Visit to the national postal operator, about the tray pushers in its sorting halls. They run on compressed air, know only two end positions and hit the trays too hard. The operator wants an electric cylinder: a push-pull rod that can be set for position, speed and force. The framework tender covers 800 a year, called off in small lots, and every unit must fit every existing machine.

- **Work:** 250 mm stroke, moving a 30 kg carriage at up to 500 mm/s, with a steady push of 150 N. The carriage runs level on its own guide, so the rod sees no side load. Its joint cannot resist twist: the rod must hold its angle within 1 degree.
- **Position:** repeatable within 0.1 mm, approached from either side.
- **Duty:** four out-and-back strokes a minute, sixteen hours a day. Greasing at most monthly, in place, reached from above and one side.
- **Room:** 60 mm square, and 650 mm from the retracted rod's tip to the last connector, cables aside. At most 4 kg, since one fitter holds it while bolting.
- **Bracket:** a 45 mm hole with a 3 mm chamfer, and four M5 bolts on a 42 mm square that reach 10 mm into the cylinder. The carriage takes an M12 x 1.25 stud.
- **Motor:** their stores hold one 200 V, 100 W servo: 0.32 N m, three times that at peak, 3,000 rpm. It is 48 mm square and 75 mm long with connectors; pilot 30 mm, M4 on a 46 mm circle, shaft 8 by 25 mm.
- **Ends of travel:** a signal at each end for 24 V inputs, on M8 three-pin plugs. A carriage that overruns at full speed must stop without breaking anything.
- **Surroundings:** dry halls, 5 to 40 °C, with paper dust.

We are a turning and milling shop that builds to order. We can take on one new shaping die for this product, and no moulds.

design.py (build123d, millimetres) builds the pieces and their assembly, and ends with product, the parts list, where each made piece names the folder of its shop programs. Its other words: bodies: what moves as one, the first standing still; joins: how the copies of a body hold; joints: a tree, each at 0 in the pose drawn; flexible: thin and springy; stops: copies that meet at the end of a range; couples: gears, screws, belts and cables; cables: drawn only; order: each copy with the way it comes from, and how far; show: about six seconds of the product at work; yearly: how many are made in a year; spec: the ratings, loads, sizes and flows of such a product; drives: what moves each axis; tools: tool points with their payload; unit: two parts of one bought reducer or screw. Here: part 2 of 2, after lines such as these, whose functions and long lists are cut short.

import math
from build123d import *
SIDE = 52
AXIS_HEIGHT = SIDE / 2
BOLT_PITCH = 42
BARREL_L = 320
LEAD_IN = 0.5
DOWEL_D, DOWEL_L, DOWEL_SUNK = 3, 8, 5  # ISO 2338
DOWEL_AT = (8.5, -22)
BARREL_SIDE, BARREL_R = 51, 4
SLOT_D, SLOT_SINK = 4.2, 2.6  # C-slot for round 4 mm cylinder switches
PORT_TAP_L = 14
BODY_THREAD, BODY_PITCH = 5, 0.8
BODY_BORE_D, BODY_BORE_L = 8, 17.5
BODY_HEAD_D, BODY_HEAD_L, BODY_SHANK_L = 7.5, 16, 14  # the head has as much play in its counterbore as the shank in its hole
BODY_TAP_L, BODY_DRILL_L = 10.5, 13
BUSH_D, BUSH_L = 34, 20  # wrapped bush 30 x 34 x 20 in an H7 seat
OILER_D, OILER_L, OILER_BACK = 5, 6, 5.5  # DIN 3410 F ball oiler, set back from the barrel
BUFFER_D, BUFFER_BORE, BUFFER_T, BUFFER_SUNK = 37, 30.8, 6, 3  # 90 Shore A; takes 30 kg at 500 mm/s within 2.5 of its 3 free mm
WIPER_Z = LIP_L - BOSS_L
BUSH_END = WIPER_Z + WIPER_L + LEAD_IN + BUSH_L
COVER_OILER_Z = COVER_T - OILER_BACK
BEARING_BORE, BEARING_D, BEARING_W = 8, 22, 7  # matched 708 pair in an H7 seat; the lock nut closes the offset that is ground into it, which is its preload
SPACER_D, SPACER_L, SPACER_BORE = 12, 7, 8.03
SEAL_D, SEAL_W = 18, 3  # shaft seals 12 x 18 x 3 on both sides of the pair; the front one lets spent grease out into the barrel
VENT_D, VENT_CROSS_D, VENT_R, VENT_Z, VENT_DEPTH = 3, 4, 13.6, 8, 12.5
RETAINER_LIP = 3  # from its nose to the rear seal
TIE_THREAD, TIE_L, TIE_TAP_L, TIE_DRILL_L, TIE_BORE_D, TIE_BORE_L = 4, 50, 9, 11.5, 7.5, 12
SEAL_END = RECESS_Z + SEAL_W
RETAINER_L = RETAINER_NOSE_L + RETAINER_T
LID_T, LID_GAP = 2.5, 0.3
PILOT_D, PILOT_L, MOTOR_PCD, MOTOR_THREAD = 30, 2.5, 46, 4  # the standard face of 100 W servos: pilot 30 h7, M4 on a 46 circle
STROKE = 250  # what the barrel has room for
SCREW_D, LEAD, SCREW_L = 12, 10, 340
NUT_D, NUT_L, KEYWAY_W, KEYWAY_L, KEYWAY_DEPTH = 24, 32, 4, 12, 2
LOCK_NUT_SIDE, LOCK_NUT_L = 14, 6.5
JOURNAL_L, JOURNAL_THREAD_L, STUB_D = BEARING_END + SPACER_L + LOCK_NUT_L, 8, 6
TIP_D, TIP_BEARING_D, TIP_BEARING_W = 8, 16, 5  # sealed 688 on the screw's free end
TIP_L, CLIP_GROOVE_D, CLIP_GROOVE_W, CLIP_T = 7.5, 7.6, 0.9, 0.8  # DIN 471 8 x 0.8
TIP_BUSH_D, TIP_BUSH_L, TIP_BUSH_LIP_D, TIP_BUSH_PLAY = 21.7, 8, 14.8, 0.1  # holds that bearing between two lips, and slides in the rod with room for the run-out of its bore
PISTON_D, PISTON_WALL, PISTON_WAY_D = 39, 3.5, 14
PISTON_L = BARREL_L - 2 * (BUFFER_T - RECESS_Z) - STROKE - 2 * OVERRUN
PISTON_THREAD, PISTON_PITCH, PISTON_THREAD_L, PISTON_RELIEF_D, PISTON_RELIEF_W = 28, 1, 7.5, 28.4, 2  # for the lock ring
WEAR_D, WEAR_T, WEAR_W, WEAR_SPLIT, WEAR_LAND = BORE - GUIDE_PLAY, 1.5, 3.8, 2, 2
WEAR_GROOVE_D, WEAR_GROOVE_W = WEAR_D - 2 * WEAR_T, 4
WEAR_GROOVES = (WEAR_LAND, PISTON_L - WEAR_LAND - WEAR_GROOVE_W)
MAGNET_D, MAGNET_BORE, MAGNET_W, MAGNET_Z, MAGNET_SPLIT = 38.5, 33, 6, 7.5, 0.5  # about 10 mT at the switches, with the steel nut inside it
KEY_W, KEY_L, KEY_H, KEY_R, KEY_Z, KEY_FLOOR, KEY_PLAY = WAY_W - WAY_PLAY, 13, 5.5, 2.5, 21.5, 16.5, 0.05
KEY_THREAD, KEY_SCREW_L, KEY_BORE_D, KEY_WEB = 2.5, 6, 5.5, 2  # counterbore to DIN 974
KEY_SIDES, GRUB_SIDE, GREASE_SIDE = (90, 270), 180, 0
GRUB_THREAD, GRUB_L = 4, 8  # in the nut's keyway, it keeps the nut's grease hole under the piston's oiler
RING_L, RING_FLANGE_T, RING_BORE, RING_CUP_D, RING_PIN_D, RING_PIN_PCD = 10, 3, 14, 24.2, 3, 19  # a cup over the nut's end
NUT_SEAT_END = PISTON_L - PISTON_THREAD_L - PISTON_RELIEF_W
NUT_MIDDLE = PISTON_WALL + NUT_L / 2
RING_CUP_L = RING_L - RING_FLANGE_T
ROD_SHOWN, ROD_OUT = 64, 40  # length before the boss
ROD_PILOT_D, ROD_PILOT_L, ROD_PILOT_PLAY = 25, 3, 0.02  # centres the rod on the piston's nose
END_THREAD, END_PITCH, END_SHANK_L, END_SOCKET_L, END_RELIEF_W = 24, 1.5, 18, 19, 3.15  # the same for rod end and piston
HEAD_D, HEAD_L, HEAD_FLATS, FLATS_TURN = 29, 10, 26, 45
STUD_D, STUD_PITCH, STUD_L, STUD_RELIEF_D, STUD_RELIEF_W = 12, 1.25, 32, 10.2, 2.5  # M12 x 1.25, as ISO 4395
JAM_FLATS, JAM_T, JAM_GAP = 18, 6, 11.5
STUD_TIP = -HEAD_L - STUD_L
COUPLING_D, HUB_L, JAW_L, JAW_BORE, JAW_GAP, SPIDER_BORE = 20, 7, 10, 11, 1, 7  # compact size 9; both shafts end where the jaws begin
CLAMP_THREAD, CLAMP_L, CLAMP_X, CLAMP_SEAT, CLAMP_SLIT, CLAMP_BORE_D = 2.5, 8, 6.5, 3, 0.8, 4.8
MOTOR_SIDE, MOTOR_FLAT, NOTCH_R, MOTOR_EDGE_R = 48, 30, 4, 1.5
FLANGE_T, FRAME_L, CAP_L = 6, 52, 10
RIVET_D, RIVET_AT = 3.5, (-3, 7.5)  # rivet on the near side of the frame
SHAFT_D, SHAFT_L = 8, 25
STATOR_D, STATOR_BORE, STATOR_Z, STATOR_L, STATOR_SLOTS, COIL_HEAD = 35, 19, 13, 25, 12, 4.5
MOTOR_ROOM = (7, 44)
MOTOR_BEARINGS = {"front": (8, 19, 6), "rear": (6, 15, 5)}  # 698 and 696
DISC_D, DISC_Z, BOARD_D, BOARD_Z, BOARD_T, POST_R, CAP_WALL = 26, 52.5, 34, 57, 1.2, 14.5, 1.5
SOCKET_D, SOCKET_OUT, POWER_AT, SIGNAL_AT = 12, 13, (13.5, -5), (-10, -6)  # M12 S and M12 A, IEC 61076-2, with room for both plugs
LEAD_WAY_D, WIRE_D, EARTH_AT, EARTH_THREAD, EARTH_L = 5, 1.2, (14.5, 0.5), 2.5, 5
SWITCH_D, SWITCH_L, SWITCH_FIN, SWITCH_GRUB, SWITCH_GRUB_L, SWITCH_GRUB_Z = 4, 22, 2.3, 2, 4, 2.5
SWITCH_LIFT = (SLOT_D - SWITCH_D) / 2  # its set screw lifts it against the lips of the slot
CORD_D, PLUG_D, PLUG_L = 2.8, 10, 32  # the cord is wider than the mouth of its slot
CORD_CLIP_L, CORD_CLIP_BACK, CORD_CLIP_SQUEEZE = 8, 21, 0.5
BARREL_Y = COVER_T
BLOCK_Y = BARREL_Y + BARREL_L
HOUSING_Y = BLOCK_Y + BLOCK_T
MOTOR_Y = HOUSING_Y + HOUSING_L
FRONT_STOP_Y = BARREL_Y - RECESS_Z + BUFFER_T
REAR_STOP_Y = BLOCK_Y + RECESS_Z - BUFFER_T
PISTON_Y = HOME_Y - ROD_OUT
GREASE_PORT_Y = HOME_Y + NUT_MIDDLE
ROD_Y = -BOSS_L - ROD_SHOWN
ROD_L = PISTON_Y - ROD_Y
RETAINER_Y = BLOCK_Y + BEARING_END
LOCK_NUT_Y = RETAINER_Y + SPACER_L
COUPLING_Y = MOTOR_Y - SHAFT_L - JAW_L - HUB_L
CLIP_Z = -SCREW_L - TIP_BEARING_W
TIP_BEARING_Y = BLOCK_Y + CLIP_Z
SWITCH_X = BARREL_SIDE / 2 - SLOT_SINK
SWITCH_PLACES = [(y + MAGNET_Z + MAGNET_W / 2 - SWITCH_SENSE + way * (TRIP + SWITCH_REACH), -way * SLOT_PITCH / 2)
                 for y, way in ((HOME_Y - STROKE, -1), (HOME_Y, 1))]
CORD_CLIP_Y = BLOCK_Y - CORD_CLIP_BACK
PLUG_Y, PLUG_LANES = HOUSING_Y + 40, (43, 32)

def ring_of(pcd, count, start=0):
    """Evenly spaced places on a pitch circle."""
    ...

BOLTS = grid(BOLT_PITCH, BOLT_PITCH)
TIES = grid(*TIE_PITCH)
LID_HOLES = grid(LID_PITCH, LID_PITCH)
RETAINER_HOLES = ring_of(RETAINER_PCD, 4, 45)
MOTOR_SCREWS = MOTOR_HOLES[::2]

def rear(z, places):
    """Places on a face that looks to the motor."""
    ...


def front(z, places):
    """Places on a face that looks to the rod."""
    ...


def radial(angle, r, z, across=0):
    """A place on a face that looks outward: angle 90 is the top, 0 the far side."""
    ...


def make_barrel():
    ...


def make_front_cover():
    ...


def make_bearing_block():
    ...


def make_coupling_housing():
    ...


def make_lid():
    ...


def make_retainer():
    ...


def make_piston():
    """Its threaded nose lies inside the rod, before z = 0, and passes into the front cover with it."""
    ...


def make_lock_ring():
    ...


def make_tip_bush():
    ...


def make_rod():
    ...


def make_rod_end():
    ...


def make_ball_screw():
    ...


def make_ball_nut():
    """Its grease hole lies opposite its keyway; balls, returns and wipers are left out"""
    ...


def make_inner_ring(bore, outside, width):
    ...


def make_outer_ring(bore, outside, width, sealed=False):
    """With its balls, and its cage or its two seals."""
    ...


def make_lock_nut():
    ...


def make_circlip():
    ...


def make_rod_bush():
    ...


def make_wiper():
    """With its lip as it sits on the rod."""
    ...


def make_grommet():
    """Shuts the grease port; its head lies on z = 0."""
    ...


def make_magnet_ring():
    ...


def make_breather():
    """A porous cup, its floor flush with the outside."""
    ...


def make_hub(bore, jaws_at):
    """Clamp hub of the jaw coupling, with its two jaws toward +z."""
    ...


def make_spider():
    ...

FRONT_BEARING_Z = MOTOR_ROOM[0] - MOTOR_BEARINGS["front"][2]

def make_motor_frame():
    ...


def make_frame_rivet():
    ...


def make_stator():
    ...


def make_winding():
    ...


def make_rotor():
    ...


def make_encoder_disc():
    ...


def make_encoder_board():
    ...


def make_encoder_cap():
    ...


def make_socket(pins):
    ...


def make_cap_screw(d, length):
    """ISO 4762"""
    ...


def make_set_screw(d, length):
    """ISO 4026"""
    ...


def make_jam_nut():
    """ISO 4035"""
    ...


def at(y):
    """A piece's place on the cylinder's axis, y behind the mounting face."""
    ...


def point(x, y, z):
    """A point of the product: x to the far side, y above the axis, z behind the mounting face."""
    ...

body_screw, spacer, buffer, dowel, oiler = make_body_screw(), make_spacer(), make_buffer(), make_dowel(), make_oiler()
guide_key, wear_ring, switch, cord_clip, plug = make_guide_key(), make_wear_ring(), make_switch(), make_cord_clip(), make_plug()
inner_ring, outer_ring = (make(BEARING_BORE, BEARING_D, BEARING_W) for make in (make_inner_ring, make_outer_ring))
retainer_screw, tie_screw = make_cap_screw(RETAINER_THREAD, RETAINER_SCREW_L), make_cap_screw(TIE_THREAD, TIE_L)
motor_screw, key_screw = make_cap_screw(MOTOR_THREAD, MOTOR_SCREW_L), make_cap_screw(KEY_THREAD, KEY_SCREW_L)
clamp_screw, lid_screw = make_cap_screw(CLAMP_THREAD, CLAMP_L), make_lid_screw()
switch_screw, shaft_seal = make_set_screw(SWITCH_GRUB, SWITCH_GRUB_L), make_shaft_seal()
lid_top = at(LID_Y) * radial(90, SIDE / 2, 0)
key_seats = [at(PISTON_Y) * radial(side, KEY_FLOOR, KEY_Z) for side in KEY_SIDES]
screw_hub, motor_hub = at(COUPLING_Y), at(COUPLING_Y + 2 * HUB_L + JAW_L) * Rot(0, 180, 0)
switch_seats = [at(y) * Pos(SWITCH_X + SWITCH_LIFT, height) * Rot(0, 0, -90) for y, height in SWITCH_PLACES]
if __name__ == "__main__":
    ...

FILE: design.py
    bearing_seats = [at(BLOCK_Y + SPACER_L), at(RETAINER_Y) * Rot(0, 180, 0)]

    assembly = Compound(children=[
        at(BARREL_Y) * make_barrel(),  # Barrel-1
        at(0) * make_front_cover(),  # Front cover-1
        at(BLOCK_Y) * make_bearing_block(),  # Bearing block-1
        at(HOUSING_Y) * make_coupling_housing(),  # Coupling housing-1
        lid_top * Pos(0, 0, -LID_T) * make_lid(),  # Lid-1
        *[lid_top * Pos(*place) * lid_screw for place in LID_HOLES],  # Lid screw
        *[at(0) * place * body_screw for place in rear(BODY_BORE_L - BODY_HEAD_L, BOLTS)],  # Body screw
        *[at(HOUSING_Y) * place * body_screw for place in front(BODY_HEAD_L - BODY_BORE_L, BOLTS)],  # Body screw
        *[at(MOTOR_Y) * place * tie_screw for place in rear(-TIE_BORE_L, TIES)],  # Housing screw
        at(BARREL_Y - DOWEL_SUNK) * Pos(*DOWEL_AT) * dowel,  # Dowel-1
        at(BLOCK_Y + DOWEL_SUNK - DOWEL_L) * Pos(*DOWEL_AT) * dowel,  # Dowel-2
        at(HOUSING_Y - DOWEL_SUNK) * Pos(*DOWEL_AT) * dowel,  # Dowel-3
        at(BUSH_END - BUSH_L) * make_rod_bush(),  # Rod bush-1
        at(WIPER_Z) * make_wiper(),  # Wiper-1
        at(FRONT_STOP_Y - BUFFER_T) * buffer,  # Buffer-1
        at(REAR_STOP_Y) * buffer,  # Buffer-2
        at(0) * radial(90, SIDE / 2, COVER_OILER_Z) * oiler,  # Oiler-1
        at(BLOCK_Y) * radial(90, SIDE / 2, OILER_BACK) * oiler,  # Oiler-2
        at(PISTON_Y) * radial(GREASE_SIDE, PISTON_D / 2, NUT_MIDDLE) * oiler,  # Oiler-3
        at(GREASE_PORT_Y) * radial(GREASE_SIDE, BARREL_SIDE / 2, 0) * make_grommet(),  # Port grommet-1
        at(BLOCK_Y) * radial(0, SIDE / 2, VENT_Z) * make_breather(),  # Breather-1
        at(BLOCK_Y + SEAL_END) * Rot(0, 180, 0) * shaft_seal,  # Shaft seal-1
        at(RETAINER_Y + RETAINER_LIP + SEAL_W) * Rot(0, 180, 0) * shaft_seal,  # Shaft seal-2
        *[seat * outer_ring for seat in bearing_seats],  # Bearing outer ring
        *[seat * inner_ring for seat in bearing_seats],  # Bearing inner ring
        at(RETAINER_Y) * make_retainer(),  # Retainer-1
        *[at(RETAINER_Y) * place * retainer_screw for place in rear(RETAINER_L, RETAINER_HOLES)],  # Retainer screw
        at(BLOCK_Y) * make_ball_screw(),  # Ball screw-1
        at(BLOCK_Y) * spacer,  # Spacer-1
        at(RETAINER_Y) * spacer,  # Spacer-2
        at(LOCK_NUT_Y) * make_lock_nut(),  # Lock nut-1
        at(LOCK_NUT_Y) * radial(90, LOCK_NUT_SIDE / 2, LOCK_NUT_L / 2) * make_set_screw(3, 3),  # Lock nut set screw-1
        at(TIP_BEARING_Y) * make_inner_ring(TIP_D, TIP_BEARING_D, TIP_BEARING_W),  # Tip inner ring-1
        at(TIP_BEARING_Y) * make_outer_ring(TIP_D, TIP_BEARING_D, TIP_BEARING_W, sealed=True),  # Tip outer ring-1
        at(TIP_BEARING_Y + (TIP_BEARING_W - TIP_BUSH_L) / 2) * make_tip_bush(),  # Tip bush-1
        at(BLOCK_Y + CLIP_Z - CLIP_GROOVE_W) * make_circlip(),  # Circlip-1
        at(PISTON_Y + PISTON_WALL) * make_ball_nut(),  # Ball nut-1
        at(PISTON_Y) * make_piston(),  # Piston-1
        at(PISTON_Y + PISTON_WALL + NUT_L - RING_CUP_L) * make_lock_ring(),  # Lock ring-1
        at(PISTON_Y) * radial(GRUB_SIDE, NUT_D / 2 - KEYWAY_DEPTH + GRUB_L, NUT_MIDDLE) * make_set_screw(GRUB_THREAD, GRUB_L),  # Piston set screw-1
        at(PISTON_Y + MAGNET_Z) * make_magnet_ring(),  # Magnet ring-1
        *[at(PISTON_Y + z + (WEAR_GROOVE_W - WEAR_W) / 2) * wear_ring for z in WEAR_GROOVES],  # Wear ring
        *[seat * guide_key for seat in key_seats],  # Guide key
        *[seat * Pos(0, 0, KEY_WEB) * key_screw for seat in key_seats],  # Key screw
        at(ROD_Y) * make_rod(),  # Rod-1
        at(ROD_Y) * Rot(0, 0, FLATS_TURN) * make_rod_end(),  # Rod end-1
        at(ROD_Y - HEAD_L - JAM_GAP - JAM_T) * Rot(0, 0, FLATS_TURN) * make_jam_nut(),  # Jam nut-1
        screw_hub * make_hub(STUB_D, 45),  # Screw hub-1
        at(COUPLING_Y + HUB_L) * Rot(0, 0, -22.5) * make_spider(),  # Spider-1
        motor_hub * make_hub(SHAFT_D, 45),  # Motor hub-1
        *[hub * radial(90, CLAMP_SEAT, HUB_L / 2, CLAMP_X) * clamp_screw for hub in (screw_hub, motor_hub)],  # Clamp screw
        at(MOTOR_Y) * make_motor_frame(),  # Motor frame-1
        at(MOTOR_Y) * radial(180, MOTOR_SIDE / 2, RIVET_AT[1], RIVET_AT[0]) * make_frame_rivet(),  # Motor rivet-1
        at(MOTOR_Y + STATOR_Z) * make_stator(),  # Motor stator-1
        at(MOTOR_Y + STATOR_Z) * make_winding(),  # Motor winding-1
        at(MOTOR_Y) * make_rotor(),  # Motor rotor-1
        at(MOTOR_Y + FRONT_BEARING_Z) * make_outer_ring(*MOTOR_BEARINGS["front"]),  # Motor front outer ring-1
        at(MOTOR_Y + FRONT_BEARING_Z) * make_inner_ring(*MOTOR_BEARINGS["front"]),  # Motor front inner ring-1
        at(MOTOR_Y + MOTOR_ROOM[1]) * make_outer_ring(*MOTOR_BEARINGS["rear"]),  # Motor rear outer ring-1
        at(MOTOR_Y + MOTOR_ROOM[1]) * make_inner_ring(*MOTOR_BEARINGS["rear"]),  # Motor rear inner ring-1
        at(MOTOR_Y + FRAME_L) * Pos(*EARTH_AT) * make_cap_screw(EARTH_THREAD, EARTH_L),  # Earth screw-1
        at(MOTOR_Y + DISC_Z) * make_encoder_disc(),  # Encoder disc-1
        at(MOTOR_Y + BOARD_Z) * make_encoder_board(),  # Encoder board-1
        at(MOTOR_Y + FRAME_L) * make_encoder_cap(),  # Encoder cap-1
        at(MOTOR_Y + FRAME_L + CAP_L) * Pos(*POWER_AT) * make_socket(4),  # Power socket-1
        at(MOTOR_Y + FRAME_L + CAP_L) * Pos(*SIGNAL_AT) * make_socket(8),  # Encoder socket-1
        *[at(MOTOR_Y) * place * motor_screw for place in rear(FLANGE_T, MOTOR_SCREWS)],  # Motor screw
        *[seat * switch for seat in switch_seats],  # Limit switch
        *[seat * radial(90, SWITCH_GRUB_L - SLOT_D / 2 - SWITCH_LIFT, SWITCH_GRUB_Z) * switch_screw for seat in switch_seats],  # Switch set screw
        *[at(CORD_CLIP_Y) * Pos(SWITCH_X, height) * Rot(0, 0, -90) * cord_clip for _, height in SWITCH_PLACES],  # Cord clip
        *[at(PLUG_Y) * Pos(lane, PLUG_D / 2 - AXIS_HEIGHT) * plug for lane in PLUG_LANES],  # Switch plug
    ])


def thread(male, d, pitch, start, end):
    return {"male": male, "d": d, "pitch": pitch, "from": list(start), "to": list(end)}


def coaxial(male, d, pitch, z0, z1, x=0, y=0):
    return thread(male, d, pitch, (x, y, z0), (x, y, z1))


def copies(name, first, last):
    return [f"{name}-{k}" for k in range(first, last + 1)]


def put(names, way, travel):
    return {"put": [names] if isinstance(names, str) else names, "from": way, "travel": travel}


def switch_cord(y, height, lane):
    """Rearward in the slot, through the clip in its entry, and down to the plug."""
    return {"d": CORD_D, "finish": "black rubber", "through": [
        ["frame", point(SWITCH_X, height, y + SWITCH_L), REAR],
        ["frame", point(SWITCH_X, height, CORD_CLIP_Y + CORD_CLIP_L), REAR],
        ["frame", point(SIDE / 2 + CORD_D, height, BLOCK_Y), REAR],
        ["frame", point(lane, PLUG_D / 2 - AXIS_HEIGHT, PLUG_Y), REAR]]}


def motor_lead(d, colour, start, z, pin):
    """From a place inside the motor to a socket on its cap."""
    return {"d": d, "finish": f"{colour} plastic", "through": [["frame", point(*start, MOTOR_Y + z), REAR],
                                                                ["frame", point(*pin, MOTOR_Y + FRAME_L + CAP_L), REAR]]}


FRONT, REAR, UP, DOWN, FAR, NEAR = [0, -1, 0], [0, 1, 0], [0, 0, 1], [0, 0, -1], [-1, 0, 0], [1, 0, 0]
WARM_GREY = "#c6beb8 paint"
MOTOR = "AC servo motor 100 W, 200 V, 3000 rpm, 0.32 N m, pilot 30, holes on 46, shaft 8 x 25, with 17-bit encoder"
BALL_SCREW = f"ball screw and flangeless nut 12 x 10, C7, lightly preloaded, thread {SCREW_L} long, ends machined"
COUPLING = "compact jaw coupling 20 x 24, clamp hubs 6 and 8, 5 N m"
BEARING = "angular contact ball bearing 708A DB P5, matched pair, back to back, light preload, each 8 x 22 x 7"
TIP_BEARING = "sealed ball bearing 688-2RS, 8 x 16 x 5"
MOTOR_TORQUE, MOTOR_RPM, EFFICIENCY = 0.32, 3000, 0.85
THRUST = round(2 * math.pi * MOTOR_TORQUE * EFFICIENCY / (LEAD / 1000))
RETRACTED, EXTENDED = PISTON_Y + PISTON_L - REAR_STOP_Y, PISTON_Y - FRONT_STOP_Y
TOOL_POINT = point(0, 0, ROD_Y + STUD_TIP)
CLAMP_THREADS = [thread(False, CLAMP_THREAD, 0.45, (CLAMP_X, -CLAMP_SLIT / 2, HUB_L / 2), (CLAMP_X, -7, HUB_L / 2))]
POWER_PINS = [(POWER_AT[0] + x, POWER_AT[1] + y) for x, y in ring_of(LEAD_WAY_D - 2, 4, 90)]
MOTOR_TURNING = ["Motor rotor-1", "Motor front inner ring-1", "Motor rear inner ring-1", "Encoder disc-1"]
MOTOR_STANDING = ["Motor frame-1", "Motor rivet-1", "Motor stator-1", "Motor winding-1", "Motor front outer ring-1", "Motor rear outer ring-1",
                  "Encoder board-1", "Encoder cap-1", "Power socket-1", "Encoder socket-1", "Earth screw-1"]

product = {
    "name": "Rod-type electric cylinder, 250 mm stroke",
    "yearly": 800,
    "pieces": {
        "Barrel": {"folder": "barrel", "material": "aluminium 6063-T6", "finish": "natural anodised aluminium",
                   "threads": [coaxial(False, BODY_THREAD, BODY_PITCH, z0, z1, x, y) for x, y in BOLTS
                               for z0, z1 in ((0, PORT_TAP_L), (BARREL_L, BARREL_L - PORT_TAP_L))]},
        "Front cover": {"folder": "front_cover", "material": "aluminium 6061-T6", "finish": WARM_GREY},
        "Bearing block": {"folder": "bearing_block", "material": "aluminium 6061-T6", "finish": WARM_GREY},
        "Coupling housing": {"folder": "coupling_housing", "material": "aluminium 6061-T6", "finish": WARM_GREY},
        "Lid": {"folder": "lid", "material": "aluminium 5052-H32", "finish": WARM_GREY},
        "Body screw": {"folder": "body_screw", "material": "alloy steel 42CrMo4", "finish": "blackened steel",
                       "threads": [coaxial(True, BODY_THREAD, BODY_PITCH, BODY_HEAD_L + 1.6, BODY_HEAD_L + BODY_SHANK_L),
                                   coaxial(False, BODY_THREAD, BODY_PITCH, 0, BODY_TAP_L)]},
        "Retainer": {"folder": "retainer", "material": "free-cutting steel 11SMnPb30", "finish": "blackened steel"},
        "Spacer": {"folder": "spacer", "material": "bearing steel 100Cr6", "finish": "bright steel"},
        "Buffer": {"folder": "buffer", "material": "rubber NBR", "finish": "black rubber"},
        "Piston": {"folder": "piston", "material": "aluminium 6061-T6", "finish": "natural anodised aluminium",
                   "threads": [coaxial(True, END_THREAD, END_PITCH, -END_SHANK_L, -ROD_PILOT_L - END_RELIEF_W),
                               coaxial(False, PISTON_THREAD, PISTON_PITCH, PISTON_L, NUT_SEAT_END + PISTON_RELIEF_W),
                               thread(False, GRUB_THREAD, 0.7, (-PISTON_D / 2, 0, NUT_MIDDLE), (-NUT_D / 2, 0, NUT_MIDDLE)),
                               *[thread(False, KEY_THREAD, 0.45, (0, way * KEY_FLOOR, KEY_Z), (0, way * NUT_D / 2, KEY_Z)) for way in (1, -1)]]},
        "Lock ring": {"folder": "lock_ring", "material": "free-cutting steel 11SMnPb30", "finish": "blackened steel",
                      "threads": [coaxial(True, PISTON_THREAD, PISTON_PITCH, 0, RING_L)]},
        "Guide key": {"folder": "guide_key", "material": "acetal (POM)", "finish": "white plastic"},
        "Wear ring": {"folder": "wear_ring", "material": "acetal (POM)", "finish": "white plastic", "flexible": True},
        "Tip bush": {"folder": "tip_bush", "material": "acetal (POM)", "finish": "white plastic"},
        "Rod": {"folder": "rod", "material": "steel C45", "finish": "chrome",
                "threads": [coaxial(False, END_THREAD, END_PITCH, ROD_L - ROD_PILOT_L - LEAD_IN, ROD_L - END_SOCKET_L),
                            coaxial(False, END_THREAD, END_PITCH, 0, END_SOCKET_L)]},
        "Rod end": {"folder": "rod_end", "material": "steel C45", "finish": "nickel",
                    "threads": [coaxial(True, END_THREAD, END_PITCH, END_RELIEF_W, END_SHANK_L),
                                coaxial(True, STUD_D, STUD_PITCH, STUD_TIP, -HEAD_L - STUD_RELIEF_W)]},
        "Ball screw": {"bought": BALL_SCREW, "material": "bearing steel", "finish": "bright steel", "grams": 280,
                       "threads": [coaxial(True, SCREW_D, LEAD, -SCREW_L, 0), coaxial(True, BEARING_BORE, 1, JOURNAL_L - JOURNAL_THREAD_L, JOURNAL_L)]},
        "Ball nut": {"bought": BALL_SCREW, "material": "bearing steel", "finish": "grey steel", "grams": 85,
                     "threads": [coaxial(False, SCREW_D, LEAD, 0, NUT_L)]},
        "Bearing outer ring": {"bought": BEARING, "material": "bearing steel", "finish": "bright steel", "grams": 8.5},
        "Bearing inner ring": {"bought": BEARING, "material": "bearing steel", "finish": "bright steel", "grams": 3.5},
        "Tip outer ring": {"bought": TIP_BEARING, "material": "bearing steel", "finish": "bright steel", "grams": 2.6},
        "Tip inner ring": {"bought": TIP_BEARING, "material": "bearing steel", "finish": "bright steel", "grams": 1.2},
        "Lock nut": {"bought": "square bearing lock nut RN8, M8x1, 14 across flats", "material": "steel", "finish": "blackened steel", "grams": 7,
                     "threads": [coaxial(False, BEARING_BORE, 1, 0, LOCK_NUT_L),
                                 thread(False, 3, 0.5, (0, LOCK_NUT_SIDE / 2, LOCK_NUT_L / 2), (0, BEARING_BORE / 2, LOCK_NUT_L / 2))]},
        "Circlip": {"bought": "shaft circlip DIN 471 8 x 0.8, groove 7.6 x 0.9", "material": "spring steel", "finish": "blackened spring steel",
                    "grams": 0.235, "flexible": True},
        "Rod bush": {"bought": "wrapped composite bush 30 x 34 x 20", "material": "mild steel strip with sintered bronze and PTFE lining",
                     "finish": "tin-plated steel", "grams": 30},
        "Wiper": {"bought": "rod wiper 30 x 38 x 5, polyurethane", "material": "polyurethane rubber 90 shore a", "finish": "black rubber", "grams": 2.5},
        "Shaft seal": {"bought": "rotary shaft seal 12 x 18 x 3, springless, nbr", "material": "rubber", "finish": "black rubber", "grams": 1},
        "Port grommet": {"bought": "blind rubber grommet for a hole of 8 in a wall of 3", "material": "rubber NBR", "finish": "black rubber", "grams": 0.3},
        "Magnet ring": {"bought": "split piston magnet ring 38.5 x 33 x 6, rubber-bonded NdFeB, 0.55 T, axial", "material": "rubber NBR with NdFeB powder",
                        "finish": "#3a3a3c rubber", "grams": 9.8},
        "Oiler": {"bought": "press-in ball oiler DIN 3410 F 5", "material": "brass", "finish": "brass", "grams": 0.7},
        "Breather": {"bought": "press-in sintered bronze filter cup 12 s7 x 6, 90 micron pores", "material": "sintered bronze", "finish": "bronze", "grams": 2.1},
        "Screw hub": {"bought": COUPLING, "material": "aluminium", "finish": "aluminium", "grams": 6.5, "threads": CLAMP_THREADS},
        "Motor hub": {"bought": COUPLING, "material": "aluminium", "finish": "aluminium", "grams": 6, "threads": CLAMP_THREADS},
        "Spider": {"bought": COUPLING, "material": "polyurethane 98 shore a", "finish": "#a6c23a plastic", "grams": 1.5},
        "Motor frame": {"bought": MOTOR, "material": "aluminium", "finish": "#80848a paint", "grams": 185,
                        "threads": [coaxial(False, EARTH_THREAD, 0.45, FRAME_L, MOTOR_ROOM[1], *EARTH_AT)]},
        "Earth screw": {"bought": MOTOR, "material": "brass", "finish": "brass", "grams": 0.5, "threads": [coaxial(True, EARTH_THREAD, 0.45, 0, -EARTH_L)]},
        "Motor rivet": {"bought": MOTOR, "material": "aluminium", "finish": "aluminium", "grams": 0.02},
        "Motor stator": {"bought": MOTOR, "material": "electrical steel", "finish": "grey steel", "grams": 95},
        "Motor winding": {"bought": MOTOR, "material": "copper", "finish": "copper", "grams": 78},
        "Motor rotor": {"bought": MOTOR, "material": "steel", "finish": "bright steel", "grams": 74},
        "Motor front outer ring": {"bought": MOTOR, "material": "bearing steel", "finish": "bright steel", "grams": 5},
        "Motor front inner ring": {"bought": MOTOR, "material": "bearing steel", "finish": "bright steel", "grams": 2.2},
        "Motor rear outer ring": {"bought": MOTOR, "material": "bearing steel", "finish": "bright steel", "grams": 2.7},
        "Motor rear inner ring": {"bought": MOTOR, "material": "bearing steel", "finish": "bright steel", "grams": 1.1},
        "Encoder disc": {"bought": MOTOR, "material": "stainless steel", "finish": "bright steel", "grams": 3},
        "Encoder board": {"bought": MOTOR, "material": "FR4", "finish": "green plastic", "grams": 4},
        "Encoder cap": {"bought": MOTOR, "material": "PBT-GF30", "finish": "#22282a plastic", "grams": 12},
        "Power socket": {"bought": MOTOR, "material": "brass, nickel plated", "finish": "nickel", "grams": 8},
        "Encoder socket": {"bought": MOTOR, "material": "brass, nickel plated", "finish": "nickel", "grams": 8},
        "Limit switch": {"bought": "cylinder reed switch for a 4 mm C-slot, closes at 3 mT, 24 V 100 mA", "material": "PA66", "finish": "black plastic", "grams": 2,
                         "threads": [thread(False, SWITCH_GRUB, 0.4, (0, SLOT_SINK - 0.2, SWITCH_GRUB_Z), (0, -SWITCH_D / 2, SWITCH_GRUB_Z))]},
        "Cord clip": {"bought": "rubber cord clip for cylinder switch slots, 5 x 5 x 8", "material": "rubber NBR", "finish": "black rubber", "grams": 0.2},
        "Switch plug": {"bought": "moulded cable plug M8 A, 3 pins, 60 V, 3 A", "material": "PA66", "finish": "black plastic", "grams": 5},
        "Lid screw": {"bought": "ISO10642 M2.5x8", "finish": "zinc steel"},
        "Housing screw": {"bought": "ISO4762 M4x50"},
        "Motor screw": {"bought": "ISO4762 M4x12", "finish": "zinc steel"},
        "Retainer screw": {"bought": "ISO4762 M3x10"},
        "Key screw": {"bought": "ISO4762 M2.5x6"},
        "Clamp screw": {"bought": "ISO4762 M2.5x8"},
        "Piston set screw": {"bought": "ISO4026 M4x8"},
        "Lock nut set screw": {"bought": "ISO4026 M3x3"},
        "Switch set screw": {"bought": "ISO4026 M2x4"},
        "Dowel": {"bought": "ISO2338 3x8"},
        "Jam nut": {"bought": "ISO4035 M12x1.25", "finish": "nickel"},
    },
    "bodies": {
        "frame": ["Barrel-1"],
        "rod": ["Rod-1", "Rod end-1", "Jam nut-1", "Piston-1", "Ball nut-1", "Lock ring-1", "Piston set screw-1", "Magnet ring-1", "Oiler-3",
                *copies("Wear ring", 1, 2), *copies("Guide key", 1, 2), *copies("Key screw", 1, 2)],
        "screw": ["Ball screw-1", *copies("Spacer", 1, 2), *copies("Bearing inner ring", 1, 2), "Lock nut-1", "Lock nut set screw-1", "Tip inner ring-1",
                  "Circlip-1", "Screw hub-1", "Spider-1", "Motor hub-1", *copies("Clamp screw", 1, 2), *MOTOR_TURNING],
        "tip": ["Tip outer ring-1", "Tip bush-1"],
    },
    "joins": [
        ["Rod bush-1", "Front cover-1", "press"], ["Oiler-1", "Front cover-1", "press"], ["Dowel-1", "Front cover-1", "press"],
        ["Buffer-1", "Front cover-1", "glue"], ["Buffer-2", "Bearing block-1", "glue"],
        ["Shaft seal-1", "Bearing block-1", "press"], ["Oiler-2", "Bearing block-1", "press"], ["Breather-1", "Bearing block-1", "press"],
        ["Dowel-2", "Bearing block-1", "press"], ["Dowel-3", "Bearing block-1", "press"],
        ["Shaft seal-2", "Retainer-1", "press"], ["Oiler-3", "Piston-1", "press"], ["Tip bush-1", "Tip outer ring-1", "snap"],
        ["Port grommet-1", "Barrel-1", "snap"], ["Cord clip-1", "Barrel-1", "clamp"], ["Cord clip-2", "Barrel-1", "clamp"],
        # These are screwed, and the glue is locking compound in their threads
        ["Rod end-1", "Rod-1", "glue"],
        *[[name, "Piston-1", "glue"] for name in ("Rod-1", "Lock ring-1", "Piston set screw-1", *copies("Key screw", 1, 2))],
        *[[name, "Bearing block-1", "glue"] for name in copies("Retainer screw", 1, 4)],
        *[[name, "Barrel-1", "glue"] for name in copies("Body screw", 1, 8)],
        ["Screw hub-1", "Ball screw-1", "clamp"], ["Motor hub-1", "Motor rotor-1", "clamp"],
    ],
    "joints": [
        {"name": "stroke", "type": "slide", "on": "frame", "moves": "rod", "at": point(0, 0, BUSH_END - BUSH_L / 2), "axis": FRONT, "range": [RETRACTED, EXTENDED]},
        {"name": "screw", "type": "hinge", "on": "frame", "moves": "screw", "at": point(0, 0, RETAINER_Y - BEARING_W), "axis": FRONT},
        # The screw's tip turns in its bearing, while the bush round it only slides in the rod.
        {"name": "tip", "type": "hinge", "on": "screw", "moves": "tip", "at": point(0, 0, TIP_BEARING_Y + TIP_BEARING_W / 2), "axis": FRONT},
    ],
    "stops": [{"joint": "stroke", "at": RETRACTED, "between": ["Piston-1", "Buffer-2"]},
              {"joint": "stroke", "at": EXTENDED, "between": ["Piston-1", "Buffer-1"]}],
    "couples": [{"follows": "screw", "drive": "stroke", "ratio": -360 / LEAD, "between": ["Ball screw-1", "Ball nut-1"], "unit": True}],
    "drives": [{"joint": "stroke", "by": ["Motor stator-1", "Motor rotor-1"], "rated": THRUST, "peak": 3 * THRUST, "speed": MOTOR_RPM * LEAD / 60, "brake": False}],
    # The 30 kg are pushed on a level guide, not hung on the rod; upright it lifts 5 kg, and falls back without power unless the motor has a brake
    "tools": [{"on": "Rod end-1", "at": TOOL_POINT, "payload_kg": 30}],
    # The servo drive stands in a cabinet of its own, on 200 to 240 V AC behind a 6 A breaker, and is left out. It limits the motor's current and trips on overload.
    # Motor rail: drive output, 200 V three-phase, 0.9 A rated and 2.7 A peak -> power socket (M12 S, 630 V 12 A: U, V, W, earth) -> three leads to the winding, one to the earth screw.
    # Only the motor holds parts at mains voltage. The body is earthed from its frame, through the unpainted joint faces and the screws.
    # Encoder rail: drive, 5 V 0.15 A, with the serial data pair -> encoder socket (M12 A, 8 poles, 30 V 2 A) -> lead to the encoder board.
    # Switch rail: drive I/O, 24 V DC, 10 mA each -> M8 plugs -> two-core cords -> limit switches 1 (out) and 2 (home), which the piston's magnet closes, on the drive's limit inputs.
    # The drive's software limits are the ends of the 250 stroke. Either switch, 1 beyond, brakes the motor at peak torque; the buffers act only if that fails.
    # There is no brake and no fan; the machine's stop button opens the drive's safe-torque-off input.
    "cables": [
        motor_lead(WIRE_D, "green and yellow", EARTH_AT, FRAME_L + EARTH_THREAD, POWER_PINS[0]),
        *[motor_lead(WIRE_D, colour, pin, STATOR_Z + STATOR_L + COIL_HEAD, pin) for colour, pin in zip(("red", "white", "black"), POWER_PINS[1:])],
        motor_lead(3, "grey", SIGNAL_AT, BOARD_Z + BOARD_T, SIGNAL_AT),
        *[switch_cord(*place, lane) for place, lane in zip(SWITCH_PLACES, PLUG_LANES)],
    ],
    "order": [
        {"group": "screw unit", "steps": [
            {"put": ["Ball screw-1", "Ball nut-1"]},
            put("Piston-1", FRONT, 300), put("Piston set screw-1", NEAR, 15), put("Lock ring-1", REAR, 120), put("Oiler-3", FAR, 12),
            put("Magnet ring-1", REAR, 140), put("Wear ring-1", FRONT, 270), put("Wear ring-2", REAR, 120),
            put("Guide key-1", UP, 15), put("Key screw-1", UP, 15), put("Guide key-2", DOWN, 15), put("Key screw-2", DOWN, 15),
            put(["Tip inner ring-1", "Tip outer ring-1"], FRONT, 15), put("Circlip-1", FRONT, 10), put("Tip bush-1", FRONT, 20), put("Spacer-1", REAR, 50),
            put("Rod-1", FRONT, 270), put("Rod end-1", FRONT, 25)]},  # one pull on the flats tightens both, with the piston in soft jaws
        {"group": "block", "steps": [
            {"put": ["Bearing block-1"]},
            put("Shaft seal-1", FRONT, 12), put("Buffer-2", FRONT, 10), put("Dowel-2", FRONT, 12), put("Dowel-3", REAR, 12),
            put("Oiler-2", UP, 12), put("Breather-1", FAR, 12),
            put(["Bearing outer ring-1", "Bearing inner ring-1"], REAR, 25), put(["Bearing outer ring-2", "Bearing inner ring-2"], REAR, 20),
            put("Retainer-1", REAR, 12), put(copies("Retainer screw", 1, 4), REAR, 15), put("Shaft seal-2", REAR, 15)]},
        {"group": "cover", "steps": [
            {"put": ["Front cover-1"]},
            put("Rod bush-1", FRONT, 35), put("Wiper-1", FRONT, 15), put("Buffer-1", REAR, 10), put("Dowel-1", REAR, 12), put("Oiler-1", UP, 12)]},
        {"put": ["Barrel-1"]},
        put("@screw unit", REAR, 480), put("@block", REAR, 60), put(copies("Body screw", 5, 8), REAR, 40),
        put("Spacer-2", REAR, 35), put("Lock nut-1", REAR, 25), put("Lock nut set screw-1", UP, 25),
        put("@cover", FRONT, 160), put(copies("Body screw", 1, 4), FRONT, 40),
        put(["Screw hub-1", "Spider-1", "Motor hub-1"], REAR, 20),
        put("Coupling housing-1", REAR, 60), put(copies("Housing screw", 1, 4), REAR, 70),
        put(MOTOR_STANDING + MOTOR_TURNING, REAR, 35), put(copies("Motor screw", 1, 2), REAR, 75),
        put(copies("Clamp screw", 1, 2), UP, 35), put("Lid-1", UP, 10), put(copies("Lid screw", 1, 4), UP, 15),
        put("Port grommet-1", FAR, 10),  # it comes out every 100 km, when the ball nut is greased through the port
        put("Jam nut-1", FRONT, 25),  # it stands free on the stud until the user's fitting is screwed on
        *[{"put": [f"Limit switch-{k}"], "path": [[0, BLOCK_Y - SWITCH_L - 3 - y, 0], [-15, 0, 0]]} for k, (y, _) in enumerate(SWITCH_PLACES, 1)],
        put(copies("Switch set screw", 1, 2), FAR, 10), put(copies("Cord clip", 1, 2), FAR, 10), put(copies("Switch plug", 1, 2), UP, 60),
        # Hubs, lock nut and switches come with their screws in, which are only tightened at these steps, and the switches with their plugs on
    ],
    "show": [
        {"move": {"stroke": -ROD_OUT}, "seconds": 0.8},
        {"move": {"stroke": STROKE - ROD_OUT}, "seconds": 1.6},
        {"move": {"stroke": STROKE / 2 - ROD_OUT}, "seconds": 0.9},
        {"move": {"stroke": STROKE - ROD_OUT}, "seconds": 0.9},
        {"move": {"stroke": -ROD_OUT}, "seconds": 1.2},
        {"move": {"stroke": 0}, "seconds": 0.6},
    ],
    "spec": {
        "grams": 3500,
        "loads": [{"on": "Rod end-1", "newtons": 3 * THRUST, "way": way, "at": TOOL_POINT} for way in (REAR, FRONT)],
        "mates": [["Rod end-1", "M12x1.25"], ["Front cover-1", f"holes {BOLT_PITCH}"], ["Coupling housing-1", f"PCD {MOTOR_PCD}"]],
        "volts": 200, "watts": 100,
    },
}
